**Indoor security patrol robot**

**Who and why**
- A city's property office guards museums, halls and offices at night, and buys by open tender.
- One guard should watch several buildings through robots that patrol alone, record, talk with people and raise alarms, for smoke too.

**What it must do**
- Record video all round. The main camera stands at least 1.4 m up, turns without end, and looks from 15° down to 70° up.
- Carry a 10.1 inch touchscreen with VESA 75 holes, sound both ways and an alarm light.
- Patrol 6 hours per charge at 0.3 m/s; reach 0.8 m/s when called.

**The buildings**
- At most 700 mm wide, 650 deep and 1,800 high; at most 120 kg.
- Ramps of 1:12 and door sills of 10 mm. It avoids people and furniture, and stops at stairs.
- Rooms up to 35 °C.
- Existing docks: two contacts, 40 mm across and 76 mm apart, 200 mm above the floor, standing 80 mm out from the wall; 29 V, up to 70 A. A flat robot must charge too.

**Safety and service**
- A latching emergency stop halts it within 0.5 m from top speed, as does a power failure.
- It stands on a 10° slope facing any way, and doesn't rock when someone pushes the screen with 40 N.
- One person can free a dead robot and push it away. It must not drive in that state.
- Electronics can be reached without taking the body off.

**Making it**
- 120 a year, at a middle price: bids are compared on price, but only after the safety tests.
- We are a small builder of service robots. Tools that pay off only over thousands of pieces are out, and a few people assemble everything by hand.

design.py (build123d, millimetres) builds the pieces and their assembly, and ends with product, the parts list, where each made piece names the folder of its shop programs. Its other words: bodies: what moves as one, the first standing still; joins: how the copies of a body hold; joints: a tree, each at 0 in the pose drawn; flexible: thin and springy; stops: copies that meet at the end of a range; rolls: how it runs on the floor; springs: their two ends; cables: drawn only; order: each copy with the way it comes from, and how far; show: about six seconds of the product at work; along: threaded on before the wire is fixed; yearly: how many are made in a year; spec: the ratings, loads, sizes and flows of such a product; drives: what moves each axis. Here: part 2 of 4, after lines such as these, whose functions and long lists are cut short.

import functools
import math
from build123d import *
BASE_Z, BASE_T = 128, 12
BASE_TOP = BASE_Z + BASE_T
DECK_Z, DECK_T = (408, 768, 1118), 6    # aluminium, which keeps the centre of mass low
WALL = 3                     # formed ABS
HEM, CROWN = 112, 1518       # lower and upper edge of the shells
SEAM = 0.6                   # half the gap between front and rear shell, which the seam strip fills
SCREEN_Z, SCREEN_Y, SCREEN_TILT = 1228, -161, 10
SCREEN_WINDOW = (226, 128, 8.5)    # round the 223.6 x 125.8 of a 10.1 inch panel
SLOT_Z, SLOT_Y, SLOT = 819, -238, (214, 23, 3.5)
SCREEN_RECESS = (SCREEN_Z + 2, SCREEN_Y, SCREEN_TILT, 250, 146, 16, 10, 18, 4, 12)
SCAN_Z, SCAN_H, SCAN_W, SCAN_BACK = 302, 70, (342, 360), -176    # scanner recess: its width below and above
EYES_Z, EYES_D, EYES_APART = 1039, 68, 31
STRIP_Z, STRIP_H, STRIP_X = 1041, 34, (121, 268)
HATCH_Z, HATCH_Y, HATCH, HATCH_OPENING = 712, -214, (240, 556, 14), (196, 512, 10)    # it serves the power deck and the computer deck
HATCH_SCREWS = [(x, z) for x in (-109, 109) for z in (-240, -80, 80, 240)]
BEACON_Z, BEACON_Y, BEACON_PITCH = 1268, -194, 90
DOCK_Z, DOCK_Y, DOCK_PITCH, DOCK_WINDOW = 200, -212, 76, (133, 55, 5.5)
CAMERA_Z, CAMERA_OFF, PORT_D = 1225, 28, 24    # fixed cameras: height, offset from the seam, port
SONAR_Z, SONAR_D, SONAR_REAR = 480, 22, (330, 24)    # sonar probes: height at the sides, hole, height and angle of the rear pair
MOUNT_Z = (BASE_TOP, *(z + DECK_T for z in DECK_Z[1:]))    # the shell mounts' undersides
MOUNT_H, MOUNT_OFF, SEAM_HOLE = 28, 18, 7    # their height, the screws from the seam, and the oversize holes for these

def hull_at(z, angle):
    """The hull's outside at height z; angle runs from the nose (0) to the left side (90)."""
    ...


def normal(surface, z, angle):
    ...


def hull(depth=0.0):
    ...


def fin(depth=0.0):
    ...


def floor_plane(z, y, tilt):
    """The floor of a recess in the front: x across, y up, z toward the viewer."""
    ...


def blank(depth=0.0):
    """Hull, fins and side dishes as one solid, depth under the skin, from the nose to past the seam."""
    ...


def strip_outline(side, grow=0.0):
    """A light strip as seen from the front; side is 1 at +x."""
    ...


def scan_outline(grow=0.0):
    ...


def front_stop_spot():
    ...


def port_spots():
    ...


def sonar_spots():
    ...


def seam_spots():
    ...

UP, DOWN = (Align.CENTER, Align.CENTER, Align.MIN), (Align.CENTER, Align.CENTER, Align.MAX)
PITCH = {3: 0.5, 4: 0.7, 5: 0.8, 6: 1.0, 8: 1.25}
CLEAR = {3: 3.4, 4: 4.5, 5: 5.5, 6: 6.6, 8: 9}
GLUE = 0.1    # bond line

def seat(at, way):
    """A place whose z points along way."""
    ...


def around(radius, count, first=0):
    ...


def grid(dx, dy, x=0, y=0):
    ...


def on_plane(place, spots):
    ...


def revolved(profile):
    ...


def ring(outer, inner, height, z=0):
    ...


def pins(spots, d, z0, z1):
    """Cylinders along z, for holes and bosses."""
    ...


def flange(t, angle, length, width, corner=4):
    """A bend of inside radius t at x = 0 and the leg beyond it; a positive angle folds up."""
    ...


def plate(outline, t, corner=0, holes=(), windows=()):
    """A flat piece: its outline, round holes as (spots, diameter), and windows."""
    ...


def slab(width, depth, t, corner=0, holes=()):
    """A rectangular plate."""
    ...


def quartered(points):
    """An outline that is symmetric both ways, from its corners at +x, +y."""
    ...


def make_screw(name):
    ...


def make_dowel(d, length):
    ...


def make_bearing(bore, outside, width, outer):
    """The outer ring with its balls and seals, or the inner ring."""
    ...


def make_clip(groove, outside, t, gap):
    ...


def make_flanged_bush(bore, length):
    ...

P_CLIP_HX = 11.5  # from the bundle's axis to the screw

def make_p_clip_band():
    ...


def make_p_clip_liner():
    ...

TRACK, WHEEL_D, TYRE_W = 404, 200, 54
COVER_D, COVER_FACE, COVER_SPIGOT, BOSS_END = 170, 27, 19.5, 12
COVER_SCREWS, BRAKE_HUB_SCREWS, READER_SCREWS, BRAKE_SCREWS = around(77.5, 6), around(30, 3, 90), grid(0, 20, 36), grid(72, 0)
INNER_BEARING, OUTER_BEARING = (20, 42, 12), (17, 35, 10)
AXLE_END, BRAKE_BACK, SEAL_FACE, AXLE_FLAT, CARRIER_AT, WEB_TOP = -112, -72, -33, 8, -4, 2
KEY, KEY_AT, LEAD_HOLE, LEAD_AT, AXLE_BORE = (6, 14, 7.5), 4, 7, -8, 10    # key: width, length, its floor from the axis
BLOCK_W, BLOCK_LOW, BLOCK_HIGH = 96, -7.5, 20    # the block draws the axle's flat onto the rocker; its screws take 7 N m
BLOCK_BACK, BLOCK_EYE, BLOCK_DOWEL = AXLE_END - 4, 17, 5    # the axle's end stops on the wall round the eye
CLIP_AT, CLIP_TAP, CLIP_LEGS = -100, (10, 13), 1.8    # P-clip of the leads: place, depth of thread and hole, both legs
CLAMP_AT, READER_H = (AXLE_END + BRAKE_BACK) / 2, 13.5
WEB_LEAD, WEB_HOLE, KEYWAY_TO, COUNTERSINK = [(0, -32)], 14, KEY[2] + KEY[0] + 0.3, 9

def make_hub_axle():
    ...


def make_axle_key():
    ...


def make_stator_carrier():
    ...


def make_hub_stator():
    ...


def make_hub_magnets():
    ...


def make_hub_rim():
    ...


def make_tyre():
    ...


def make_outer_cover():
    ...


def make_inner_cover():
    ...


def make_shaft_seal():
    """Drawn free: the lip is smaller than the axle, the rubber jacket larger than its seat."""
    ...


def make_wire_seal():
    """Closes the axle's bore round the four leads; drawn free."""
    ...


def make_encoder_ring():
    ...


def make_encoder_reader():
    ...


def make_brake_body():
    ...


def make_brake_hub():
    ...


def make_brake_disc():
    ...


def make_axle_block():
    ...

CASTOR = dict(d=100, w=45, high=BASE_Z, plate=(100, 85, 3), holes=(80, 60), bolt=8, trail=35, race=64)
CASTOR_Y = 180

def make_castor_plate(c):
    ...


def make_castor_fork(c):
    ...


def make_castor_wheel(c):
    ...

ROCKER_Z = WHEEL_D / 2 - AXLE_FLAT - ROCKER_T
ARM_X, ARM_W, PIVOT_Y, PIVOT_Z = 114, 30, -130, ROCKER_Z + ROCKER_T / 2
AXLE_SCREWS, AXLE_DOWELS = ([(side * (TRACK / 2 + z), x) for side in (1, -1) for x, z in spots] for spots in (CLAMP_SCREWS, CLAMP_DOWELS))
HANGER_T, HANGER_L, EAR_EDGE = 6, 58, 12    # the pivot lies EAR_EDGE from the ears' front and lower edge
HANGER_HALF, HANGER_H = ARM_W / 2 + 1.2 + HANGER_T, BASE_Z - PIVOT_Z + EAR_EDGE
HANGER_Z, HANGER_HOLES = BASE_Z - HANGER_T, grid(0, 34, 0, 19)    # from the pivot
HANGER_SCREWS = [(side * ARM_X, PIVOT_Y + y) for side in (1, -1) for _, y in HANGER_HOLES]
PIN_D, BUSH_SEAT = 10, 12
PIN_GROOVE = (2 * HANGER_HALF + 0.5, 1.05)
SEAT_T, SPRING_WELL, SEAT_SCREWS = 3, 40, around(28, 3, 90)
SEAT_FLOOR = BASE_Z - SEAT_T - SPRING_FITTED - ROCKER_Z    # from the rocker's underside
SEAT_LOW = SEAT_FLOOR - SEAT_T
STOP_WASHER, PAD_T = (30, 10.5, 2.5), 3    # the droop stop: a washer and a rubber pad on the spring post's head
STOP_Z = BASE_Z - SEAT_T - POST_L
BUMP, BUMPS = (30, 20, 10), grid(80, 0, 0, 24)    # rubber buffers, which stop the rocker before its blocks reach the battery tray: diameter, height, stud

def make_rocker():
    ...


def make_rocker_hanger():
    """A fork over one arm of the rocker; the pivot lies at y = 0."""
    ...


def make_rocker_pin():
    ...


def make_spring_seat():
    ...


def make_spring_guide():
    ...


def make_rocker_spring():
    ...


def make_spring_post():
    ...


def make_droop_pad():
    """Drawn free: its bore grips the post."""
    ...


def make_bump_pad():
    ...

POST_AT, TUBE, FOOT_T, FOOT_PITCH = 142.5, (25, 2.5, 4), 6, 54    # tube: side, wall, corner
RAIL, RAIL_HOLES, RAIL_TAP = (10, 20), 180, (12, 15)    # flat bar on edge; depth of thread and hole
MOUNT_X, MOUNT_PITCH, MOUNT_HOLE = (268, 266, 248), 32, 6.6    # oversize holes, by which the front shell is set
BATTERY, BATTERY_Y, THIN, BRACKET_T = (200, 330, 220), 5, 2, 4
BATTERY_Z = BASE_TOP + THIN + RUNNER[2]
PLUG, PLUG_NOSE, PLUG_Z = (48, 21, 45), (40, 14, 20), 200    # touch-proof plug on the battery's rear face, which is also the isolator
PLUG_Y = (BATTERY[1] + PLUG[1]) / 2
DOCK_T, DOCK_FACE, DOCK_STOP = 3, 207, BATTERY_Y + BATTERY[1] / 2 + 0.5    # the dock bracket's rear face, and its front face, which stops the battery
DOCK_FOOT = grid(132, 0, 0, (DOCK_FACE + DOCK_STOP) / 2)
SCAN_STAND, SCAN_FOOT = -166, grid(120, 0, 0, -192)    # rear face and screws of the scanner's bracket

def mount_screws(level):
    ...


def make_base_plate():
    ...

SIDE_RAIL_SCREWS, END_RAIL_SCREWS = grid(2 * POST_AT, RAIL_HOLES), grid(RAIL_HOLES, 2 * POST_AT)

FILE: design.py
GROMMETS = (grid(350, 0, 0, -60), *[grid(204, 0, 0, 100)] * 2)    # in each deck
GROMMET_HOLE, STANDOFF, BOARD_T, EAR_T = 40, 8, 1.6, 2
# Bought units: deck, place, turn, size of the case, screws across, sockets on the lid
UNITS = {"Wheel driver": (0, (-52, -74), 0, (126, 97, 31), 70, ("right", "bus", "precharge", "minus", "plus", "safe", "left")),
         "Converter": (0, (80, -80), 0, (62, 74, 32), 0, ("enable", "minus", "plus", "computer", "sensors")),
         "Drive contactor": (0, (30, 10), 90, (44, 44, 52), 0, ("out", "coil", "mirror", "in")),
         "Charge contactor": (0, (92, 10), 90, (44, 44, 52), 0, ("out", "coil", "in")),
         "Charge diode": (0, (156, 25), 90, (70, 40, 26), 0, ("in", "out")),
         "Safety relay": (0, (197, 30), 90, (100, 23, 75), 0, ("driver", "mirror", "board", "stop")),
         "Fuse block": (0, (28, 102), 0, (70, 28, 22), 0, ("battery", "board", "drive", "converter", "charge")),
         "Minus bar": (0, (45, 64), 0, (66, 20, 16), 0, ("battery", "board", "drive", "converter", "charge")),
         "Computer": (1, (0, -54), 0, (206, 136, 72), 100, ("sensors", "audio", "board", "bus", "depth", "scanner", "supply", "network", "disk", "screen", "inertial")),
         "Inertial sensor": (1, (108, 48), 0, (26, 36, 16), 0, ("link",)),
         "Router": (2, (150, -60), 0, (76, 70, 26), 0, ("link",)),
         "Network switch": (2, (0, -78), 0, (112, 42, 26), 0, ("supply", "right", "rear", "zoom", "computer", "front", "left", "router")),
         "Amplifier": (2, (-90, 42), 0, (56, 44, 20), 0, ("link", "right", "left", "microphone")),
         "Head driver": (2, (90, 42), 0, (56, 44, 18), 0, ("pan", "tilt", "link"))}
SOCKET_H = 8
# Made boards: deck, place, size, pitch and names of the sockets, which stand in two rows
BOARDS = {"Power board": (0, (-82, 34), (160, 80), 18, ("right brake", "left brake", "drive coil", "charge coil", "converter", "front floor", "link", "precharge",
                                                        "rear floor", "pack", "relay", "dock", "key", "minus", "plus")),
          "Sensor board": (1, (0, 80), (110, 80), 15, ("right light", "left light", "front sonar", "rear sonar", "air", "switch",
                                                       "beacon", "right fan", "left fan", "head", "link", "supply"))}
DISK, DISK_AT, DISK_PITCH, DAMPER_H = (147, 102, 26), Pos(-199, 0) * Rot(0, 0, 90), (76.2, 95.25), 8    # 3.5 inch disk, SFF-8301
DISK_THREAD, DISK_HOLE = (3.51, 0.794), 3.8    # 6-32 UNC
DISK_SCREWS = on_plane(DISK_AT, grid(*DISK_PITCH))
CAMERA, CAMERA_LENS, CAMERA_SCREWS = (32, 32, 16), (14, 12), grid(20, 0)
CAMERA_FOOT = grid(0, 20, -38)
CAMERA_PLACES = [Pos(210, CAMERA_OFF), Pos(-210, CAMERA_OFF) * Rot(0, 0, 180), Pos(0, 162) * Rot(0, 0, 90)]    # front faces of the brackets
DEPTH_CAMERA, DEPTH_X, FRONT_CAMERA_X, DEPTH_Y = (165, 25, 28), -21, 86, -202
DEPTH_SCREWS = grid(95, 0)
SCREEN, SCREEN_SQUEEZE, SCREEN_GASKET_T = (250, 160, 16), 2, 6
VESA = grid(75, 75)    # VESA 75, M4
SCREEN_PLANE = floor_plane(*SCREEN_RECESS[:3]).location * Pos(0, SCREEN_Z - SCREEN_RECESS[0], 0)
SCREEN_FACE = -WALL - SCREEN_GASKET_T + SCREEN_SQUEEZE
SCREEN_FOOT = grid(70, 0, 0, -114)
HEAD_Z, LEG_R, LEG_W, LEG_T, LEG_FLANGE, LEG_TURNS = 1472, 60, 50, 3, 24, (90, 210, 330)
LEG_LOW, LEG_HIGH = grid(0, 28, LEG_R - 15), grid(0, 28, LEG_R + LEG_T + 14)


def unit_place(name):
    deck, at, turn = UNITS[name][:3]
    return Pos(*at, DECK_Z[deck] + DECK_T) * Rot(0, 0, turn)


def unit_screws(name):
    return grid(UNITS[name][3][0] + 12, UNITS[name][4])


def sockets(name):
    """The sockets of a unit or a board, by name."""
    if name in BOARDS:
        (_, d), pitch, names = BOARDS[name][2:]
        row = (len(names) + 1) // 2
        return {use: ((k % row - (row - 1) / 2) * pitch, (d / 2 - 9) * (1 if k >= row else -1)) for k, use in enumerate(names)}
    (w, d, _), _, names = UNITS[name][3:]
    return {use: ((k - (len(names) - 1) / 2) * (w - 4) / len(names), 0 if "contactor" in name else max(d / 2 - 12, 0)) for k, use in enumerate(names)}


def make_unit(name):
    """A bought case with its screw flange, cooling ribs and keyed sockets."""
    w, d, h = UNITS[name][3]
    with BuildPart() as unit:
        add(slab(w + 24, d if UNITS[name][4] else min(d, 24), EAR_T, 4, [(unit_screws(name), CLEAR[4])]))
        if "contactor" in name:
            Cylinder(w / 2, h, align=UP)
        else:
            Box(w, d, h, align=UP)
        if name in ("Wheel driver", "Converter", "Computer"):
            with Locations((0, -14, h)), GridLocations(9, 0, w // 9, 1):
                Box(5, d - 28, 8, align=DOWN, mode=Mode.SUBTRACT)
        with Locations(*[(x, y, h) for x, y in sockets(name).values()]):
            Box(10, 11, SOCKET_H, align=UP)
        if name == "Router":    # aerials
            with Locations(*[(x, y, h) for x, y in grid(50, 0, 0, -20)]):
                Cone(5, 3.5, 95, align=UP)
    return unit.part


def board_screws(name):
    w, d = BOARDS[name][2]
    return grid(w - 10, d - 10)


def board_place(name):
    return Pos(*BOARDS[name][1], DECK_Z[BOARDS[name][0]] + DECK_T + STANDOFF)


def board(name):
    return slab(*BOARDS[name][2], BOARD_T, 0, [(board_screws(name), 3.2)])


def make_power_board():
    return board("Power board")


def make_sensor_board():
    return board("Sensor board")


def deck(level, outline, holes, windows=()):
    tapped = [spot for name in UNITS if UNITS[name][0] == level for spot in on_plane(unit_place(name), unit_screws(name))]
    small = [spot for name in BOARDS if BOARDS[name][0] == level for spot in on_plane(board_place(name), board_screws(name))]
    return plate(quartered(outline), DECK_T, 6, [(tapped, 4), (GROMMETS[level], GROMMET_HOLE), *[(small, 3)] * bool(small), *holes], windows)


def make_power_deck():
    return deck(0, [(215, 100), (188, 127)], [(SIDE_RAIL_SCREWS, CLEAR[5])])


def make_computer_deck():
    return deck(1, [(MOUNT_X[1] + 12, 30), (245, 80), (158, 127)], [(SIDE_RAIL_SCREWS, CLEAR[5]), (mount_screws(1), MOUNT_HOLE), (DISK_SCREWS, DISK_HOLE)],
                [Pos(0, -54) * RectangleRounded(160, 90, 10)])


def leg_spots(spots):
    return [spot for turn in LEG_TURNS for spot in on_plane(Rot(0, 0, turn), spots)]


def make_upper_deck():
    feet = [spot for place in CAMERA_PLACES for spot in on_plane(place, CAMERA_FOOT)]
    return deck(2, [(MOUNT_X[2] + 11, 48), (210, 105), (125, 166)], [(END_RAIL_SCREWS, CLEAR[5]), (mount_screws(2), MOUNT_HOLE),
                                                                    (feet + SCREEN_FOOT + leg_spots(LEG_LOW), 4), ([(0, 0)], 50)])


def make_disk():
    with BuildPart() as disk:
        Box(*DISK, align=UP)
        with Locations((-18, 0, DISK[2])):
            Cylinder(46, 1, align=DOWN, mode=Mode.SUBTRACT)
        add(pins(grid(*DISK_PITCH), DISK_THREAD[0], 0, 6), mode=Mode.SUBTRACT)
    return disk.part


def make_disk_damper():
    r = DISK_THREAD[0] / 2
    return revolved([(r, 0), (5, 0), (5, DAMPER_H), (r, DAMPER_H), (r, DAMPER_H + 4.5), (0, DAMPER_H + 4.5), (0, 5), (r, 5)])


def make_fixed_camera():
    with BuildPart() as camera:
        Box(*CAMERA, align=UP)
        with Locations((0, 0, CAMERA[2])):
            Cylinder(CAMERA_LENS[0] / 2, CAMERA_LENS[1], align=UP)
        add(pins(CAMERA_SCREWS, 3, 0, 6), mode=Mode.SUBTRACT)
    return camera.part


def make_depth_camera():
    with BuildPart() as camera:
        with BuildSketch():
            RectangleRounded(*DEPTH_CAMERA[:2], 8)
        extrude(amount=DEPTH_CAMERA[2])
        add(pins(DEPTH_SCREWS, 3, 0, 6) + pins([(-45, 0), (0, 0), (45, 0)], 12, DEPTH_CAMERA[2] - 1, DEPTH_CAMERA[2]), mode=Mode.SUBTRACT)
    return camera.part


def angle_bracket(foot, width, height, foot_holes, d, wall_holes):
    """A foot toward -x and an upright whose outer face is x = 0; wall_holes in y and z, with their diameter."""
    with BuildPart() as bracket:
        with BuildSketch() as sole:
            with Locations((-2 * THIN, 0)):
                Rectangle(foot - 2 * THIN, width, align=(Align.MAX, Align.CENTER))
            fillet(sole.vertices().group_by(Axis.X)[0], 4)
            with Locations(*foot_holes):
                Circle(d / 2, mode=Mode.SUBTRACT)
        extrude(amount=THIN)
        add(Pos(-2 * THIN, 0, 0) * flange(THIN, 90, height - 2 * THIN, width))
        for y, z, size in wall_holes:
            with Locations(seat((0, y, z), (1, 0, 0))):
                Hole(size / 2, THIN)
    return bracket.part


def camera_holes(y, z):
    return [(y + u, z, CLEAR[3]) for u, _ in CAMERA_SCREWS] + [(y, z, 9)]


def make_camera_bracket():
    high = CAMERA_Z - DECK_Z[2] - DECK_T
    return angle_bracket(46, 36, high + 12, CAMERA_FOOT, CLEAR[4], camera_holes(0, high))


def make_depth_bracket():
    high = SLOT_Z - DECK_Z[1]
    return angle_bracket(-DEPTH_Y - POST_AT + 11, 216, high + 14, grid(0, RAIL_HOLES, DEPTH_Y + POST_AT), CLEAR[5],
                         camera_holes(FRONT_CAMERA_X, high) + [(DEPTH_X + u, high, CLEAR[3]) for u, _ in DEPTH_SCREWS] + [(DEPTH_X, high, 14)])


def make_screen():
    with BuildPart() as screen:
        with BuildSketch():
            RectangleRounded(*SCREEN[:2], 4)
        extrude(amount=-SCREEN[2])
        add(pins(VESA, 4, -SCREEN[2], -SCREEN[2] + 7), mode=Mode.SUBTRACT)
        with Locations((85, -30, -SCREEN[2])):    # sockets
            Box(30, 16, 8, align=DOWN)
    return screen.part


def make_screen_gasket():
    return plate(Rectangle(SCREEN[0] - 6, 146), SCREEN_GASKET_T, 4, windows=[RectangleRounded(SCREEN_WINDOW[0] + 1, SCREEN_WINDOW[1] + 1, 3)])


def make_screen_bracket():
    """Drawn in the robot's x and y; z = 0 is the upper deck's top."""
    back = Pos(0, 0, -DECK_Z[2] - DECK_T) * SCREEN_PLANE * Pos(0, 0, SCREEN_FACE - SCREEN[2])
    lean = math.radians(SCREEN_TILT)
    root = back.position.Y - (back.position.Z - 2 * BRACKET_T) * math.tan(lean) + 2 * BRACKET_T / math.cos(lean)
    with BuildPart() as bracket:
        with BuildSketch() as sole:
            with Locations((0, root)):
                Rectangle(100, SCREEN_FOOT[0][1] + 10 - root, align=(Align.CENTER, Align.MIN))
            fillet(sole.vertices().group_by(Axis.Y)[-1], 4)
            with Locations(*SCREEN_FOOT):    # slots, by which the gasket's squeeze is set
                SlotOverall(10, CLEAR[4], rotation=90, mode=Mode.SUBTRACT)
        extrude(amount=BRACKET_T)
        add(Pos(0, root, 0) * Rot(0, 0, -90) * flange(BRACKET_T, 90 + SCREEN_TILT, 144, 100))
        add([back * pin for pin in pins(VESA, CLEAR[4], 1, -BRACKET_T - 1) + pins([(0, 0)], 50, 1, -BRACKET_T - 1)], mode=Mode.SUBTRACT)
    return bracket.part


def make_mast_leg():
    """Drawn flat on its web: x runs up the mast, z points outward."""
    high = HEAD_Z - DECK_T - DECK_Z[2] - DECK_T
    with BuildPart() as leg:
        with BuildSketch(), Locations((high / 2, 0)):
            Rectangle(high - 4 * LEG_T, LEG_W)
            with GridLocations(100, 0, 3, 1):
                SlotOverall(70, 18, mode=Mode.SUBTRACT)
        extrude(amount=LEG_T)
        add(Pos(high - 2 * LEG_T, 0, 0) * flange(LEG_T, 90, LEG_FLANGE - LEG_T, LEG_W))
        add(Pos(2 * LEG_T, 0, 0) * Rot(0, 0, 180) * flange(LEG_T, -90, LEG_FLANGE - LEG_T, LEG_W))
        with Locations(*[seat((0, y, r - LEG_R), (-1, 0, 0)) for r, y in LEG_LOW], *[seat((high, y, r - LEG_R), (1, 0, 0)) for r, y in LEG_HIGH]):
            Hole(CLEAR[4] / 2, LEG_T)
    return leg.part


# ---- Camera head: z = 0 is the head plate's top
DOME_R, DOME_TOP, DOME_T, DOME_FLANGE, DOME_GASKET = 93, 1600, 3, 220, (2, 1.6)    # gasket: free and squeezed
DOME_SCREWS, COLLAR_SCREWS = around(102, 6), around(78, 3, 90)
CROWN_SEAL, CROWN_SEAL_Z = (200, 185, 6), CROWN - 9    # foam ring between dome and shells, drawn free
TILT_Z, BALL_R, DRUM_R, DRUM_HALF, LENS_UP = 1547, 46, 43, 18.5, 17
TILT_H, TILT_RANGE = TILT_Z - HEAD_Z, (-20, 80)
TILT_STOP = (3, 10.5, 12.5)    # a pin of the drum runs in an arc of the cheek: its diameter, radius, and where it begins in x
# Pan: a hollow gimbal motor on its own two bearings carries the table and turns it directly; a slip ring lets it go round without end
PAN_MOTOR, PAN_BORE, PAN_PILOT, PAN_LEAD, PAN_LEAD_HOLE = (60, 20), 12, 20, (39, 0), 7
PAN_SCREWS, TABLE_SCREWS = around(26, 4, 45), around(18, 4, 45)
SLIP_RING, SLIP_FLANGE, SLIP_ROTOR, SLIP_SCREWS = (22, 30), (44, 2.5), (8, 6), around(17.5, 3)    # rotor: diameter, top
TABLE_Z, TABLE_T, CHEEK_X, CHEEK_T = PAN_MOTOR[1], 4, 19.5, 6
TABLE_TOP = TABLE_Z + TABLE_T
# The collar turns with the table, and the lens looks down through its notch as far as the shells' crown allows
COLLAR = [(86, TABLE_TOP), (86, 33), (66, 66), (50, 83), (47.5, 83), (47.5, 81.5), (63.8, 64.5), (83.5, 32.3), (83.5, TABLE_TOP)]
COLLAR_NOTCH = (26, 72, 42)    # width at the ball and at the rim, floor
MOTOR, MOTOR_EARS, MOTOR_FOOT, SHAFT_D, SHAFT_FLAT, TILT_BEARING = (28, 14), grid(36, 0), 1.5, 4, 1.5, (4, 9, 4)
DRUM_SET_AT, SET_L, TILT_SEAT = 14.5, 5, 9.03
SHROUD_LEGS = [(30, 29), (-30, -29)]
ZOOM, ZOOM_LENS, ZOOM_SCREWS = (26, 42, 26), (18, 12), grid(0, 10, 0, 15)
HEAD = Pos(0, 0, HEAD_Z)
PLATFORM = HEAD * Rot(0, 0, 180)
TILT = PLATFORM * Pos(0, 0, TILT_H)
TILT_MOTOR = TILT * Location(Plane((CHEEK_X + CHEEK_T, 0, 0), (0, 1, 0), (1, 0, 0)))


def make_head_plate():
    return plate(Circle(DOME_FLANGE / 2 + 1), DECK_T, 0, [(DOME_SCREWS + PAN_SCREWS, CLEAR[3]), (leg_spots(LEG_HIGH) + SLIP_SCREWS, 4), ([PAN_LEAD], PAN_LEAD_HOLE), ([(0, 0)], PAN_PILOT)])


def make_dome():
    centre, low = DOME_TOP - DOME_R - HEAD_Z, DOME_GASKET[1]
    with BuildPart() as dome:
        with BuildSketch(Plane.XZ):
            with BuildLine():
                CenterArc((0, centre), DOME_R, 0, 90)
                CenterArc((0, centre), DOME_R - DOME_T, 0, 90)
                Line((0, centre + DOME_R), (0, centre + DOME_R - DOME_T))
                Polyline((DOME_R, centre), (DOME_R, low + DOME_T), (DOME_FLANGE / 2, low + DOME_T), (DOME_FLANGE / 2, low), (DOME_R - DOME_T, low), (DOME_R - DOME_T, centre))
            make_face()
        revolve(axis=Axis.Z)
        add(pins(DOME_SCREWS, 4, 0, 10), mode=Mode.SUBTRACT)
    return dome.part


def make_dome_gasket():
    return plate(Circle(DOME_FLANGE / 2), DOME_GASKET[0], 0, [(DOME_SCREWS, 4), ([(0, 0)], 2 * (DOME_R - DOME_T))])


def make_dome_ring():
    return plate(Circle(DOME_FLANGE / 2 + 1), BRACKET_T, 0, [(DOME_SCREWS, 3), ([(0, 0)], 2 * DOME_R + 2)])


def make_crown_seal():
    return plate(Circle(CROWN_SEAL[0] / 2), CROWN_SEAL[2], 0, [([(0, 0)], CROWN_SEAL[1])])


def make_collar():
    near, far, floor = COLLAR_NOTCH
    with BuildPart() as collar:
        add(revolved(COLLAR))
        with BuildSketch(Plane.XY.offset(TABLE_TOP)):    # lugs
            with PolarLocations(79, len(COLLAR_SCREWS), 90):
                Rectangle(11, 9)
            with Locations(*COLLAR_SCREWS):
                Circle(1.15, mode=Mode.SUBTRACT)
        extrude(amount=9)
        with BuildSketch(Plane.XY.offset(floor)):
            Polygon((near / 2, -40), (-near / 2, -40), (-far / 2, -86), (far / 2, -86), align=None)
        extrude(amount=TILT_H, mode=Mode.SUBTRACT)
    return collar.part


def make_pan_motor():
    """Base and stator, with a pilot for the head plate."""
    r = PAN_MOTOR[0] / 2
    with BuildPart() as case:
        add(revolved([(9.2, -2), (PAN_PILOT / 2 - 0.02, -2, 0.3), (PAN_PILOT / 2 - 0.02, 0), (r, 0, 0.5), (r, 6), (25, 6), (25, 14), (8.05, 14), (8.05, 2), (9.2, 2)]))
        add(pins(PAN_SCREWS, 3, 0, 5.5), mode=Mode.SUBTRACT)
    return case.part


def make_pan_rotor():
    """Bell and hollow shaft, with a pilot for the table."""
    (d, high), bore = PAN_MOTOR, PAN_BORE / 2
    with BuildPart() as rotor:
        add(revolved([(bore, -1, 0.5), (9, -1), (9, 1.9), (8, 1.9), (8, 14.1), (25.5, 14.1), (25.5, 7), (d / 2, 7), (d / 2, high, 1),
                      (PAN_PILOT / 2, high), (PAN_PILOT / 2, high + 2, 0.3), (bore, high + 2, 0.5)]))
        add(pins(TABLE_SCREWS, 3, high - 5.5, high), mode=Mode.SUBTRACT)
    return rotor.part


def make_slip_ring():
    """z = 0 is its flange's face."""
    with BuildPart() as case:
        Cylinder(SLIP_FLANGE[0] / 2, SLIP_FLANGE[1], align=DOWN)
        add(pins(SLIP_SCREWS, CLEAR[4], -SLIP_FLANGE[1], 0), mode=Mode.SUBTRACT)
        Cylinder(SLIP_RING[0] / 2, SLIP_RING[1], align=DOWN)
        add(pins([(0, 0)], SLIP_ROTOR[0] + 0.1, -4, 0) + pins([(0, 0)], 12.1, -24.1, -3.9), mode=Mode.SUBTRACT)
    return case.part


def make_slip_rotor():
    r, top = SLIP_ROTOR[0] / 2, DECK_T + SLIP_ROTOR[1]
    return revolved([(0, -24), (6, -24), (6, -4), (r, -4), (r, top, 0.5), (0, top)])


def make_pan_table():
    (pin, radius, _), (low, high), play = TILT_STOP, TILT_RANGE, 1.4    # degrees that the pin runs on in the arc's round ends
    with BuildPart() as table:
        with BuildSketch(Plane.XY.offset(TABLE_Z)):
            Circle(47)
            with PolarLocations(55, len(COLLAR_SCREWS), 90):    # arms for the collar
                SlotOverall(60, 12)
            Circle(PAN_PILOT / 2 + 0.1, mode=Mode.SUBTRACT)
            with Locations(*TABLE_SCREWS, *SHROUD_LEGS, *COLLAR_SCREWS):
                Circle(CLEAR[3] / 2, mode=Mode.SUBTRACT)
        extrude(amount=TABLE_T)
        for x in (CHEEK_X, -CHEEK_X - CHEEK_T):
            with BuildSketch(Plane.YZ.offset(x)) as cheek:
                Polygon((-23, TABLE_Z), (23, TABLE_Z), (23, TILT_H + 16), (-23, TILT_H + 16), align=None)
                fillet(cheek.vertices().group_by(Axis.Y)[-1], 12)
                with Locations((0, TILT_H)):
                    Circle(3 if x > 0 else 3.5, mode=Mode.SUBTRACT)
                if x > 0:
                    with Locations(*[(y, TILT_H) for y, _ in MOTOR_EARS]):
                        Circle(0.85, mode=Mode.SUBTRACT)
                else:
                    with BuildLine(mode=Mode.PRIVATE) as path:
                        CenterArc((0, TILT_H), radius, 180 - high + play, high - low - 2 * play)
                    SlotArc(path.line.edge(), pin + 0.6, mode=Mode.SUBTRACT)
            extrude(amount=CHEEK_T)
        with Locations(seat((-CHEEK_X - CHEEK_T, 0, TILT_H), (-1, 0, 0))):    # reamed seat of the 684 bearing, which is bonded in
            Hole(TILT_SEAT / 2, TILT_BEARING[2])
    return table.part


def make_gimbal_case():
    foot = plate(SlotOverall(44, 9), MOTOR_FOOT, 0, [(MOTOR_EARS, 2.5)])
    with BuildPart() as case:
        add(foot)
        Cylinder(MOTOR[0] / 2, MOTOR[1], align=UP)
        add(pins([(0, 0)], SHAFT_D + 0.1, 0, MOTOR[1]) + pins([(0, 0)], 14.2, 2.9, 11.1), mode=Mode.SUBTRACT)
    return case.part


def make_gimbal_rotor(z0, z1, flat):
    """Magnet and shaft; the shaft's flat faces +x, over the stretch flat."""
    with BuildPart() as rotor:
        add(pins([(0, 0)], SHAFT_D - 0.03, z0, z1) + pins([(0, 0)], 14, 3, 11))
        with Locations((SHAFT_FLAT, 0, flat[0])):
            Box(2, 5, flat[1] - flat[0], align=(Align.MIN, Align.CENTER, Align.MIN), mode=Mode.SUBTRACT)
    return rotor.part


def make_camera_drum():
    """About the tilt axis; open at the rear and below for the camera, its screws and its cable."""
    floor = LENS_UP - ZOOM[2] / 2
    with BuildPart() as drum:
        Sphere(DRUM_R, rotation=(0, 90, 0))
        Box(2 * DRUM_HALF, 100, 100, mode=Mode.INTERSECT)
        with BuildSketch(Plane.YZ):
            Polygon((8, floor - 3), (8, -8), (-8, -8), (-14, -50), (50, -50), (50, floor - 3), align=None)
        extrude(amount=DRUM_HALF, both=True, mode=Mode.SUBTRACT)
        with BuildSketch(Plane.YZ):
            Circle(DRUM_R - 6)
            with Locations((0, floor - 3)):
                Rectangle(100, 50, align=(Align.CENTER, Align.MIN), mode=Mode.SUBTRACT)
        extrude(amount=10, both=True, mode=Mode.SUBTRACT)
        with Locations((0, -20, floor)):
            Box(ZOOM[0] + 0.8, 70, ZOOM[2] + 0.6, align=(Align.CENTER, Align.MIN, Align.MIN), mode=Mode.SUBTRACT)
        with Locations(seat((0, -19, LENS_UP), (0, -1, 0))):
            Cylinder(ZOOM_LENS[0] / 2 + 0.5, 30, align=UP, mode=Mode.SUBTRACT)
        add(pins(ZOOM_SCREWS, CLEAR[3], floor - 3, floor), mode=Mode.SUBTRACT)
        for side, d in ((1, SHAFT_D), (-1, SHAFT_D + 2 * GLUE)):    # reamed for the motor's shaft; the pin is bonded in
            with Locations(seat((side * 10, 0, 0), (side, 0, 0))):
                Cylinder(d / 2, 10, align=UP, mode=Mode.SUBTRACT)
        with Locations(seat((-TILT_STOP[2], -TILT_STOP[1], 0), (-1, 0, 0))):    # the stop pin is bonded in
            Cylinder(TILT_STOP[0] / 2 + GLUE, 10, align=UP, mode=Mode.SUBTRACT)
        with Locations(seat((DRUM_SET_AT, 8, 0), (0, 1, 0))):    # seat of the set screw's insert
            CounterBoreHole(1.6, 2, 4, 8)
        with Locations(seat((DRUM_SET_AT, 8, 0), (0, 1, 0))):    # way for the key
            Cylinder(2.5, DRUM_R, align=UP, mode=Mode.SUBTRACT)
        with Locations((0, 26, 0)):    # way for the cable
            Box(16, 24, 2 * floor, align=(Align.CENTER, Align.MIN, Align.CENTER), mode=Mode.SUBTRACT)
    return drum.part


def make_zoom_camera():
    floor = LENS_UP - ZOOM[2] / 2
    with BuildPart() as camera:
        with Locations((0, -19.5, floor)):
            Box(ZOOM[0], ZOOM[1] + 2, ZOOM[2], align=(Align.CENTER, Align.MIN, Align.MIN))
        with Locations(seat((0, -19.5, LENS_UP), (0, -1, 0))):
            Cylinder(ZOOM_LENS[0] / 2, ZOOM_LENS[1], align=UP)
        add(pins(ZOOM_SCREWS, 3, floor, floor + 5), mode=Mode.SUBTRACT)
    return camera.part


def make_camera_shroud():
    with BuildPart() as outside:
        with Locations((0, 0, TILT_H)):
            Sphere(BALL_R, arc_size1=0, align=UP)
            Cylinder(BALL_R, TILT_H - TABLE_TOP, align=DOWN)
    with BuildPart() as shroud:
        add(outside.part)
        with Locations((0, 0, TILT_H)):
            Sphere(BALL_R - 2, arc_size1=0, align=UP, mode=Mode.SUBTRACT)
            Cylinder(BALL_R - 2, 60, align=DOWN, mode=Mode.SUBTRACT)
        with Locations((0, 0, TILT_H - 14)):
            Box(100, 100, 60, align=DOWN, mode=Mode.SUBTRACT)
        with BuildSketch(Plane.YZ):    # the slot that the lens looks through
            Polygon((0, TILT_H), (-60, TILT_H - 30), (-60, TILT_H + 60), (35, TILT_H + 60), align=None)
        extrude(amount=12, both=True, mode=Mode.SUBTRACT)
        add(pins(SHROUD_LEGS, 7.6, TABLE_TOP, TILT_H + 2))
        add(pins(SHROUD_LEGS, 2.3, TABLE_TOP, TABLE_TOP + 11), mode=Mode.SUBTRACT)
    return shroud.part


# ---- The scanner on its bracket, and what is bonded into the front shell
LINER_T, LINER_GAP = 3, 0.6    # the liner stands on the bracket, clear of the shell
SEAM_LIPS = (12, 1.2, 16, 1.5)    # H-section that holds both shells' edges: width and thickness of its outer and inner lip
SCANNER, SCANNER_Y = (58, 15, 40, 65), -211    # base side and height, head diameter, height in all
SCANNER_SCREWS = grid(40, 40)
SCAN_FLOOR = SCAN_Z - SCAN_H / 2
EYES_BACK, EYE_D, EYES_SCREWS = -254, 18, grid(0, 36)
STRIP_CENTRE, STRIP_BACK, STRIP_TURN = (13.5, 10), 267, 46.5    # the arc behind a light strip
BAFFLE_Z, BAFFLE, BAFFLE_DEEP, BAFFLE_T = 1395, (196, 86), 42, 8
BAFFLE_PLANE = Location(Plane(hull_at(BAFFLE_Z, 0), (1, 0, 0), normal(hull_at, BAFFLE_Z, 0))) * Pos(0, 0, -BAFFLE_DEEP)
SPEAKERS, SPEAKER_SCREWS, MIC = grid(80, 0), grid(42, 42), (9.7, 6.7)


def ahead(outline, y):
    """The prism of an outline in x and z, from y to the front."""
    return extrude(Plane.XZ.offset(-y) * outline, 300, dir=(0, -1, 0))


def make_scanner_liner():
    rim = ahead(Pos(0, SCAN_Z) * RectangleRounded(SCAN_W[1] - 14, SCAN_H + 22, 10), -150) - hull(WALL + LINER_T)
    box, room = ahead(scan_outline(LINER_T), SCAN_BACK + LINER_T), ahead(scan_outline(), SCAN_BACK)
    with BuildPart() as liner:
        add([rim, box])
        add(hull(WALL + LINER_GAP), mode=Mode.INTERSECT)
        add(room, mode=Mode.SUBTRACT)
        add(pins(on_plane(Pos(0, SCANNER_Y), SCANNER_SCREWS), CLEAR[3], SCAN_FLOOR - LINER_T, SCAN_FLOOR), mode=Mode.SUBTRACT)
        with Locations(seat((0, SCAN_BACK, SCAN_FLOOR + 8), (0, -1, 0))):
            Hole(6, LINER_T)
    return liner.part


def make_scanner_bracket():
    """Drawn flat on its web: x runs up from the base plate, z points forward."""
    t, high, foot, shelf = BRACKET_T, SCAN_FLOOR - LINER_T - BASE_TOP, (140, 30), (64, 64)    # flanges: width, length
    forward = lambda y: SCAN_STAND - y
    with BuildPart() as bracket:
        with BuildSketch():
            side = [(2 * t, foot[0] / 2), (30, foot[0] / 2), (high - 24, shelf[0] / 2), (high - 2 * t, shelf[0] / 2)]
            Polygon(*[(x, -y) for x, y in side], *side[::-1], align=None)
        extrude(amount=t)
        add(Pos(high - 2 * t, 0, 0) * flange(t, 90, shelf[1], shelf[0]))
        add(Pos(2 * t, 0, 0) * Rot(0, 0, 180) * flange(t, 90, foot[1], foot[0]))
        with Locations(*[seat((high, x, forward(SCANNER_Y + y)), (1, 0, 0)) for x, y in SCANNER_SCREWS]):
            Hole(CLEAR[3] / 2, t)
        with Locations(*[seat((0, x, forward(y)), (-1, 0, 0)) for x, y in SCAN_FOOT]):
            Hole(2.5, t)
        with Locations(*[seat((0, x, forward(SCANNER_Y + y)), (-1, 0, 0)) for x, y in SCANNER_SCREWS if y > 0]):    # way for the key
            Hole(5, t)
    return bracket.part


def make_scanner():
    side, base, head, high = SCANNER
    with BuildPart() as scanner:
        add(slab(side, side, base, 3))
        add(revolved([(0, base), (head / 2 + 1.5, base), (head / 2 + 1.5, 32), (head / 2, 33), (head / 2, 56), (head / 2 + 1, 57), (head / 2 + 1, high, 1), (0, high)]))
        add(pins(SCANNER_SCREWS, 3, 0, 7), mode=Mode.SUBTRACT)
    return scanner.part


def make_sonar_disc():
    centre = Pos(0, EYES_Z)
    face, rim = ahead(centre * Circle(EYES_D / 2), EYES_BACK) & hull(), ahead(centre * Circle(EYES_D / 2 + 8), EYES_BACK) & hull(WALL + GLUE)
    with BuildPart() as disc:
        add([face, rim])
        for spots, d, deep in ((grid(EYES_APART, 0), EYE_D + 0.6, 30), (EYES_SCREWS, 2.3, 9)):
            with Locations(*[seat((x, EYES_BACK, EYES_Z + z), (0, 1, 0)) for x, z in spots]):
                Hole(d / 2, deep)
    return disc.part


def make_sonar_pair():
    with BuildPart() as module:
        add(Pos(0, 0, -2) * slab(56, 46, 2, 3, [(EYES_SCREWS, 3.2)]))
        Box(40, 18, 8, align=DOWN)
        add(pins(grid(EYES_APART, 0), EYE_D, 0, 14.5))
    return module.part


def make_slot_window():
    return slab(SLOT[0] + 7, SLOT[1] + 10, 2, 4)


def light_strip(side):
    face, rim = ahead(strip_outline(side, -0.3), -70) & hull(), ahead(strip_outline(side, 5), -70) & hull(WALL + GLUE)
    with BuildPart() as lens:
        add([face, rim])
        with Locations((side * STRIP_CENTRE[0], STRIP_CENTRE[1], STRIP_Z)):
            Cylinder(STRIP_BACK, 60, rotation=(0, 0, 90), mode=Mode.SUBTRACT)
    return lens.part


def make_left_light_strip():
    return light_strip(1)


def make_right_light_strip():
    return light_strip(-1)


def make_led_tape():
    with BuildPart() as tape:
        with BuildSketch(Plane.XZ.rotated((0, 0, -90 - 19))):
            with Locations((STRIP_BACK - 0.05, 0)):
                Rectangle(3, 12, align=(Align.MAX, Align.CENTER))
        revolve(axis=Axis.Z, revolution_arc=38)
    return tape.part


def make_speaker_baffle():
    w, h = BAFFLE
    with BuildPart() as baffle:
        add(slab(w, h, BAFFLE_DEEP + 5, 12))
        add(BAFFLE_PLANE.inverse() * hull(WALL + GLUE), mode=Mode.INTERSECT)
        add(Pos(0, 0, BAFFLE_T) * slab(w - 10, h - 10, BAFFLE_DEEP, 7), mode=Mode.SUBTRACT)
        add(pins(SPEAKERS, 46, 0, BAFFLE_T) + pins([(0, 0)], MIC[0] + 0.3, 0, BAFFLE_T), mode=Mode.SUBTRACT)
        add(pins([spot for x, y in SPEAKERS for spot in on_plane(Pos(x, y), SPEAKER_SCREWS)], 2.3, 0, BAFFLE_T), mode=Mode.SUBTRACT)
    return baffle.part


def make_speaker():
    with BuildPart() as speaker:
        add(Pos(0, 0, -2) * slab(52, 52, 2, 5, [(SPEAKER_SCREWS, 3.4), ([(0, 0)], 44)]))
        add(revolved([(0, -8), (7, -10), (22, 0), (23.5, 0), (23.5, -2), (15, -18), (20, -18), (20, -32), (0, -32)]))
    return speaker.part


def make_microphone():
    return revolved([(0, 0), (MIC[0] / 2, 0), (MIC[0] / 2, MIC[1], 0.3), (0, MIC[1])])


@functools.cache
def seam_section(depth, y):
    """The blank's section, depth under the skin and y ahead of the seam, moved into the seam's plane."""
    return Pos(0, y, 0) * blank(depth).split(Plane.XZ.offset(y)).faces().filter_by(Plane.XZ).sort_by(Axis.Y)[-1]


def seam_band(inner, outer, width, low=HEM, high=CROWN):
    """A band along the seam at +x, between two sections; each is given by its depth, its y and a shift along x."""
    small, large = (Pos(shift, 0, 0) * seam_section(depth, y) for depth, y, shift in (inner, outer))
    window = Face(Wire.make_polygon([(50, 0, low), (350, 0, low), (350, 0, high), (50, 0, high)]))
    return Solid.extrude(Pos(0, -width / 2, 0) * ((large & window).face() - small).face(), (0, width, 0))


def make_seam_strip():
    """Drawn as it lies, bent to the seam."""
    wide, thick, under, lip = SEAM_LIPS
    outside, inside, top = (0.0, 0), (WALL, under / 2), CROWN_SEAL_Z - 1
    lips = [seam_band((*outside, GLUE), (*outside, GLUE + thick), wide), seam_band((*inside, -GLUE - lip), (*inside, -GLUE), under, high=top)]
    web = seam_band((*inside, -lip / 2), (*outside, thick / 2), 2 * (SEAM - GLUE), high=top)
    with BuildPart() as strip:
        add([web, *lips])
    return strip.part


def shell_mount(level):
    """A block astride the seam: bonded to the front shell, screwed to a deck, with a seat for the rear shell's insert at either end."""
    z, x = MOUNT_Z[level], MOUNT_X[level]
    at, way = seam_spots()[2 * level]
    inside = (WALL, SEAM_LIPS[2] / 2)
    groove = seam_band((*inside, -SEAM_LIPS[3] - 0.5), (*inside, 3), SEAM_LIPS[2] + 0.6, z - 2, z + MOUNT_H + 2)    # it locates the block on the seam strip
    with BuildPart() as mount:
        with Locations((x - 9, 0, z)):
            Box(60, 60, MOUNT_H, align=(Align.MIN, Align.CENTER, Align.MIN))
        add((hull if level else fin)(WALL + GLUE), mode=Mode.INTERSECT)
        add(groove, mode=Mode.SUBTRACT)
        add(pins(grid(0, MOUNT_PITCH, x), 3.8, z, z + 22), mode=Mode.SUBTRACT)
        for flip in (1, -1):
            with Locations(seat((at.X, flip * at.Y, at.Z), (way.X, flip * way.Y, way.Z))):
                Hole(3, WALL + 12)
    return mount.part


def make_base_mount():
    return shell_mount(0)


def make_middle_mount():
    return shell_mount(1)


def make_upper_mount():
    return shell_mount(2)


# ---- The rear shell's fittings, and the dock contacts, which stand on the frame and look through it
REAR = Rot(0, 0, 180)
HATCH_PLANE, DOCK_PLANE, BEACON_PLANE = (REAR * floor_plane(z, y, 0).location for z, y in ((HATCH_Z, HATCH_Y), (DOCK_Z, -DOCK_FACE), (BEACON_Z, BEACON_Y)))
# The fans stand above the computer deck, struts inward, and blow room air along the computer's ribs; it leaves under the crown and at the hem
STOP_ROW, FAN_ROW, KEY_ROW = 210, 140, -20    # from the hatch's middle
FANS, FAN_SCREWS, BUTTONS, BUTTON_HOLE = grid(92, 0, 0, FAN_ROW), grid(71.5, 71.5), [(0, STOP_ROW), (-50, KEY_ROW)], 22.3
AIR_AT, AIR_SCREWS, FRAME_T = (42, KEY_ROW), grid(56, 0), 5
DOCK_BLOCK, DOCK_RIB, DOCK_HOLE, CONTACTS = (128, 50, 12), (10, 24), 8.5, grid(DOCK_PITCH, 0)
DOCK_SCREWS, DOCK_TAP, STUD_WAY = grid(0, 32), (10.5, 13), 30    # the studs pass the bracket in wide holes
DOWEL_AT, DOWEL_HOLE, DOWEL_DEEP, DOWEL_SUNK = 13, 3.2, 2.8, 8    # a dowel under each head keeps its stud from turning
DOCK_DOWELS = grid(DOCK_PITCH, 0, 0, DOWEL_AT)
WASHER_T, NUT_T, LUG_T = 1.6, 6.8, 2

LUG_Z = -WASHER_T - NUT_T - LUG_T
CONTACT_L, CONTACT_RELIEF = 34, (6, 9)    # the thread's relief, from and to under the head
CONTACT = [(0, -CONTACT_L), (4, -CONTACT_L, 0.8), (4, -CONTACT_RELIEF[1]), (3.2, -CONTACT_RELIEF[1]), (3.2, -CONTACT_RELIEF[0]), (4, -CONTACT_RELIEF[0]), (4, 0), (20, 0), (20, 5, 1), (0, 5)]


def make_hatch():
    fan_slots = [Pos(x, y + v) * SlotOverall(round(2 * math.sqrt(37 ** 2 - v * v)) - 2, 4.5) for x, y in FANS for v in range(-32, 33, 8)]
    air_slots = [Pos(AIR_AT[0], AIR_AT[1] + v) * SlotOverall(36, 3) for v in (-9, -3, 3, 9)]
    return plate(Rectangle(*HATCH[:2]), THIN, HATCH[2], [(HATCH_SCREWS, CLEAR[4]), ([s for x, y in FANS for s in on_plane(Pos(x, y), FAN_SCREWS)], 5.2), (BUTTONS, BUTTON_HOLE),
                                                         (on_plane(Pos(*AIR_AT), AIR_SCREWS), CLEAR[3])], fan_slots + air_slots)


def make_hatch_frame():
    return plate(Rectangle(HATCH[0] - 4, HATCH[1] - 4), FRAME_T, HATCH[2], [(HATCH_SCREWS, 4)], [RectangleRounded(*HATCH_OPENING)])


def make_fan_frame():
    with BuildPart() as frame:
        add(Pos(0, 0, -25) * slab(80, 80, 25, 4, [(FAN_SCREWS, 3.8), ([(0, 0)], 76.4)]))
        with Locations((0, 0, -25)):
            Cylinder(17.5, 3, align=UP)
            Cylinder(4, 18, align=UP)
            for turn in (45, 135):
                Box(80, 4, 3, rotation=(0, 0, turn), align=UP)
    return frame.part


def make_fan_rotor():
    with BuildPart() as rotor:
        add(revolved([(4.05, -21.5), (17.5, -21.5), (17.5, -3, 2), (0, -3), (0, -6.9), (4.05, -6.9)]))
        with Locations((0, 0, -12)), PolarLocations(26, 7):
            Box(20, 19, 1.2, rotation=(45, 0, 0))
    return rotor.part


def make_stop_button():
    return revolved([(0, -15), (11, -15), (11, 0), (14.75, 0), (14.75, 11), (9, 11), (9, 20), (20, 22), (20, 33), (15, 38), (0, 39)])


def make_main_switch():
    with BuildPart() as switch:
        add(revolved([(0, -15), (11, -15), (11, 0), (15, 0), (15, 9, 1.5), (0, 9)]))
        with Locations((0, 0, 9)):
            Box(2.5, 20, 28, align=UP)
    return switch.part


def make_contact_block():
    with BuildPart() as block:
        Cylinder(14.5, 16, align=DOWN)
        with Locations((0, 0, -16)):
            Box(24, 30, 29, align=DOWN)
        Cylinder(11, 15, align=DOWN, mode=Mode.SUBTRACT)
    return block.part


def make_air_sensor():
    with BuildPart() as sensor:
        Box(66, 38, 21, align=DOWN)
        Box(38, 24, 6, align=DOWN, mode=Mode.SUBTRACT)
        add(pins(AIR_SCREWS, 3, 0, -7), mode=Mode.SUBTRACT)
    return sensor.part


def make_beacon():
    with BuildPart() as beacon:
        add(slab(112, 26, 13, 9))
        fillet(beacon.edges().group_by(Axis.Z)[-1], 4)
        add(pins(grid(BEACON_PITCH, 0), 4, 0, 9), mode=Mode.SUBTRACT)
    return beacon.part


def make_sonar_probe():
    return revolved([(0, -20), (SONAR_D / 2 - GLUE, -20, 1), (SONAR_D / 2 - GLUE, 0), (13, 0), (13, 1.6, 0.8), (8, 1.6), (8, 1), (0, 1)])


def make_port_glass():
    return plate(Circle(PORT_D / 2 - 0.1), WALL)


def make_dock_bracket():
    """A channel on the base plate, drawn in the robot's x and y: the low wall stops the battery, the high one carries the contacts."""
    t, wide, high = DOCK_T, 156, DOCK_Z - BASE_TOP
    with BuildPart() as bracket:
        with BuildSketch():
            with Locations((0, (DOCK_FACE + DOCK_STOP) / 2)):
                Rectangle(wide, DOCK_FACE - DOCK_STOP - 4 * t)
            with Locations(*DOCK_FOOT):
                Circle(CLEAR[6] / 2, mode=Mode.SUBTRACT)
        extrude(amount=t)
        add(Pos(0, DOCK_STOP + 2 * t, 0) * Rot(0, 0, -90) * flange(t, 90, 18, wide))
        add(Pos(0, DOCK_FACE - 2 * t, 0) * Rot(0, 0, 90) * flange(t, 90, high + DOCK_BLOCK[1] / 2 - 2 * t, wide, 12))
        for spots, d in ((CONTACTS, STUD_WAY), (DOCK_SCREWS, CLEAR[4])):
            with Locations(*[seat((x, DOCK_FACE, high + z), (0, 1, 0)) for x, z in spots]):
                Hole(d / 2, t)
    return bracket.part


def make_dock_block():
    with BuildPart() as block:
        add(slab(*DOCK_BLOCK, 0, [(CONTACTS, DOCK_HOLE)]))
        Box(DOCK_RIB[0], DOCK_BLOCK[1], DOCK_RIB[1], align=UP)
        add(pins(DOCK_DOWELS, DOWEL_HOLE, DOCK_BLOCK[2] - DOWEL_SUNK, DOCK_BLOCK[2]), mode=Mode.SUBTRACT)
        with Locations(*[seat((x, y, 0), (0, 0, -1)) for x, y in DOCK_SCREWS]):
            CounterBoreHole((4 - PITCH[4]) / 2, 2, *DOCK_TAP)
    return block.part


def make_stud_cap():
    """z = 0 is its mouth."""
    with BuildPart() as cap:
        add(revolved([(0, -14), (9, -14, 3), (9, 0), (0, 0)]))
        with BuildSketch():
            RegularPolygon(6.48, 6, major_radius=False)    # it grips the nut
        extrude(amount=-12, mode=Mode.SUBTRACT)
    return cap.part


def make_charging_contact():
    with BuildPart() as contact:
        add(revolved(CONTACT))
        add(pins([(0, DOWEL_AT)], DOWEL_HOLE, 0, DOWEL_DEEP), mode=Mode.SUBTRACT)
    return contact.part


def make_cable_lug():
    with BuildPart() as lug:
        add(Pos(0, 6) * slab(17, 29, 2, 8, [([(0, -6)], 8.4)]))
        with Locations(seat((0, 14, -3), (0, 1, 0))):
            Cylinder(5, 20, align=UP)
    return lug.part


# ---- Places
HUBS = [Location(Plane((side * TRACK / 2, 0, WHEEL_D / 2), (0, side, 0), (side, 0, 0))) for side in (1, -1)]    # left, right
FRONT_AT, REAR_AT, PIVOT = Pos(0, -CASTOR_Y, BASE_Z), Pos(0, CASTOR_Y, BASE_Z), Vector(0, PIVOT_Y, PIVOT_Z)
ROCKER_AT, HANGERS = Pos(0, 0, ROCKER_Z), [Pos(side * ARM_X, PIVOT_Y, HANGER_Z) for side in (1, -1)]
PINS_AT = [seat(PIVOT + (side * (ARM_X + HANGER_HALF), 0, 0), (-side, 0, 0)) for side in (1, -1)]
BUSHES_AT = [seat(PIVOT + (side * ARM_X + ear * (HANGER_HALF - HANGER_T), 0, 0), (-ear, 0, 0)) for side in (1, -1) for ear in (1, -1)]
BATTERY_AT = Pos(0, BATTERY_Y, BATTERY_Z)
PLUG_AT = BATTERY_AT * Pos(0, PLUG_Y, PLUG_Z)
DECKS = [Pos(0, 0, z + DECK_T) for z in DECK_Z]
DEPTH_AT = Pos(0, DEPTH_Y, DECK_Z[1]) * Rot(0, 0, -90)
DEPTH_PLANE = floor_plane(SLOT_Z, DEPTH_Y, 0).location
CAMERAS = [place * Location(Plane((0, 0, CAMERA_Z), (0, 1, 0), (1, 0, 0))) for place in CAMERA_PLACES] + [DEPTH_PLANE * Pos(FRONT_CAMERA_X, 0)]
SCREEN_AT, SCANNER_AT, EYES_AT = SCREEN_PLANE * Pos(0, 0, SCREEN_FACE), Pos(0, SCANNER_Y, SCAN_FLOOR), floor_plane(EYES_Z, EYES_BACK, 0).location
TAPES = [Pos(side * STRIP_CENTRE[0], STRIP_CENTRE[1], STRIP_Z) * Rot(0, 0, side * STRIP_TURN) for side in (1, -1)]
SPEAKERS_AT, FANS_AT = [BAFFLE_PLANE * Pos(x, y) for x, y in SPEAKERS], [HATCH_PLANE * Pos(x, y) for x, y in FANS]
BUTTONS_AT, AIR_PLANE, STUDS = [HATCH_PLANE * Pos(x, y) for x, y in BUTTONS], HATCH_PLANE * Pos(*AIR_AT), [DOCK_PLANE * Pos(x, y) for x, y in CONTACTS]
PROBES, PORTS, SEAM_SCREWS = ([REAR * seat(*spot) for spot in spots()] for spots in (sonar_spots, port_spots, seam_spots))
FRONT_STOP = seat(*front_stop_spot())
FRONT_BLOCK = FRONT_STOP * Pos(0, 0, -WALL - 0.4)    # the nut's rim meets the hollow side of the skin
CLIPS = [Location(Plane((side * (TRACK / 2 + CLIP_AT), BLOCK_W / 2, WHEEL_D / 2), (0, 0, 1), (0, 1, 0))) for side in (1, -1)]
DISK_PLACE, SLIP_AT = DECKS[1] * DISK_AT * Pos(0, 0, DAMPER_H), HEAD * Pos(0, 0, -DECK_T)
IDLER_AT = TILT * seat((-CHEEK_X - CHEEK_T, 0, 0), (1, 0, 0))
SEAM_WASHER = (15, 5.3, 1.2)
HERE, BELOW = Location(), Rot(180, 0, 0)


def spread(piece, spots, z=0, on=(HERE,), turn=HERE):
    """Copies at the spots, z above each of the places."""
    return [place * Pos(x, y, z) * turn * piece for place in on for x, y in spots]


def screws(name, spots, z, on=(HERE,), turn=HERE):
    return spread(make_screw(name), spots, z, on, turn)


def each(places, piece, z=0):
    return [place * Pos(0, 0, z) * piece for place in places]


if __name__ == "__main__":
    assembly = Compound(children=[
        Pos(0, 0, BASE_Z) * make_base_plate(),  # Base plate-1
        *each(HUBS, make_hub_axle()),  # Hub axle
        *each(HUBS, make_axle_key()),  # Axle key
        *each(HUBS, make_stator_carrier()),  # Stator carrier
        *spread(make_flanged_bush(WEB_HOLE - 2, 9), WEB_LEAD, CARRIER_AT, HUBS, BELOW),  # Lead bush
        *each(HUBS, make_wire_seal(), AXLE_END),  # Wire seal
        *each([hub * seat((0, 0, LEAD_AT), (0, -1, 0)) for hub in HUBS], ring(LEAD_HOLE + 0.2, 6.2, 7.5), AXLE_BORE / 2),  # Lead sleeve
        *each(HUBS, make_hub_stator()),  # Hub stator
        *each(HUBS, make_encoder_reader(), WEB_TOP),  # Encoder reader
        *screws("ISO4762 M3x20", READER_SCREWS, WEB_TOP + READER_H, HUBS),  # Reader screw
        *each(HUBS, make_bearing(*INNER_BEARING, False), -BOSS_END - INNER_BEARING[2]),  # Inboard bearing inner ring
        *each(HUBS, make_bearing(*INNER_BEARING, True), -BOSS_END - INNER_BEARING[2]),  # Inboard bearing outer ring
        *each(HUBS, make_bearing(*OUTER_BEARING, False), BOSS_END),  # Outboard bearing inner ring
        *each(HUBS, make_bearing(*OUTER_BEARING, True), BOSS_END),  # Outboard bearing outer ring
        *each(HUBS, make_inner_cover()),  # Inner cover
        *each(HUBS, make_shaft_seal(), SEAL_FACE),  # Shaft seal
        *each(HUBS, make_brake_body()),  # Brake body
        *each(HUBS, make_brake_hub()),  # Brake hub
        *each(HUBS, make_brake_disc()),  # Brake disc
        *screws("ISO4762 M4x20", BRAKE_HUB_SCREWS, -COVER_SPIGOT, HUBS),  # Brake disc screw
        *each(HUBS, make_hub_rim()),  # Hub rim
        *each(HUBS, make_hub_magnets()),  # Hub magnets
        *each(HUBS, make_tyre()),  # Tyre
        *screws("ISO10642 M4x16", COVER_SCREWS, -COVER_FACE, HUBS, BELOW),  # Inner cover screw
        *each(HUBS, make_outer_cover()),  # Outer cover
        *each(HUBS, make_encoder_ring()),  # Encoder ring
        *screws("ISO10642 M4x16", COVER_SCREWS, COVER_FACE, HUBS),  # Outer cover screw
        *each(HUBS, make_axle_block()),  # Axle block
        *screws("ISO4762 M6x55", BRAKE_SCREWS, BLOCK_BACK, HUBS, BELOW),  # Brake screw
        *spread(make_dowel(BLOCK_DOWEL, 20), AXLE_DOWELS, ROCKER_Z + 2),  # Axle dowel
        *spread(ring(16, 8.4, WASHER_T), AXLE_SCREWS, ROCKER_Z - WASHER_T),  # Axle washer
        *screws("ISO4762 M8x40", AXLE_SCREWS, ROCKER_Z - WASHER_T, turn=BELOW),  # Axle screw
        *each(CLIPS, make_p_clip_band()),  # Lead clip band
        *each(CLIPS, make_p_clip_liner()),  # Lead clip liner
        *spread(ring(10, 5.3, 1), [(P_CLIP_HX, 0)], CLIP_LEGS, CLIPS),  # Lead clip washer
        *screws("ISO4762 M5x10", [(P_CLIP_HX, 0)], CLIP_LEGS + 1, CLIPS),  # Lead clip screw
        FRONT_AT * make_castor_plate(CASTOR),  # Front castor plate-1
        FRONT_AT * make_castor_fork(CASTOR),  # Front castor fork-1
        FRONT_AT * make_castor_wheel(CASTOR),  # Front castor wheel-1
        *screws("ISO4762 M8x12", grid(*CASTOR["holes"]), -CASTOR["plate"][2], [FRONT_AT], BELOW),  # Front castor screw
        REAR_AT * make_castor_plate(CASTOR),  # Rear castor plate-1
        REAR_AT * make_castor_fork(CASTOR),  # Rear castor fork-1
        REAR_AT * make_castor_wheel(CASTOR),  # Rear castor wheel-1
        *screws("ISO4762 M8x12", grid(*CASTOR["holes"]), -CASTOR["plate"][2], [REAR_AT], BELOW),  # Rear castor screw
        *each(HANGERS, make_rocker_hanger()),  # Rocker hanger
        *screws("ISO4762 M6x16", HANGER_SCREWS, HANGER_Z, turn=BELOW),  # Hanger screw
        *each(BUSHES_AT, make_flanged_bush(PIN_D, HANGER_T + 1)),  # Rocker bush
        ROCKER_AT * make_rocker(),  # Rocker-1
        *each(PINS_AT, make_rocker_pin()),  # Rocker pin
        *each(PINS_AT, make_clip(8, 16, 1, 6.5), PIN_GROOVE[0]),  # Pin clip
        ROCKER_AT * make_spring_seat(),  # Spring seat-1
        *screws("ISO4762 M6x20", SEAT_SCREWS, SEAT_LOW, [ROCKER_AT], BELOW),  # Seat screw
        Pos(0, 0, BASE_Z) * make_spring_guide(),  # Spring guide-1
        ROCKER_AT * Pos(0, 0, SEAT_FLOOR) * make_rocker_spring(),  # Rocker spring-1
        Pos(0, 0, BASE_Z - SEAT_T) * make_spring_post(),  # Spring post-1
        Pos(0, 0, STOP_Z) * ring(*STOP_WASHER),  # Stop washer-1
        Pos(0, 0, STOP_Z + STOP_WASHER[2]) * make_droop_pad(),  # Droop pad-1
        *spread(make_bump_pad(), BUMPS, BASE_Z),  # Bump pad
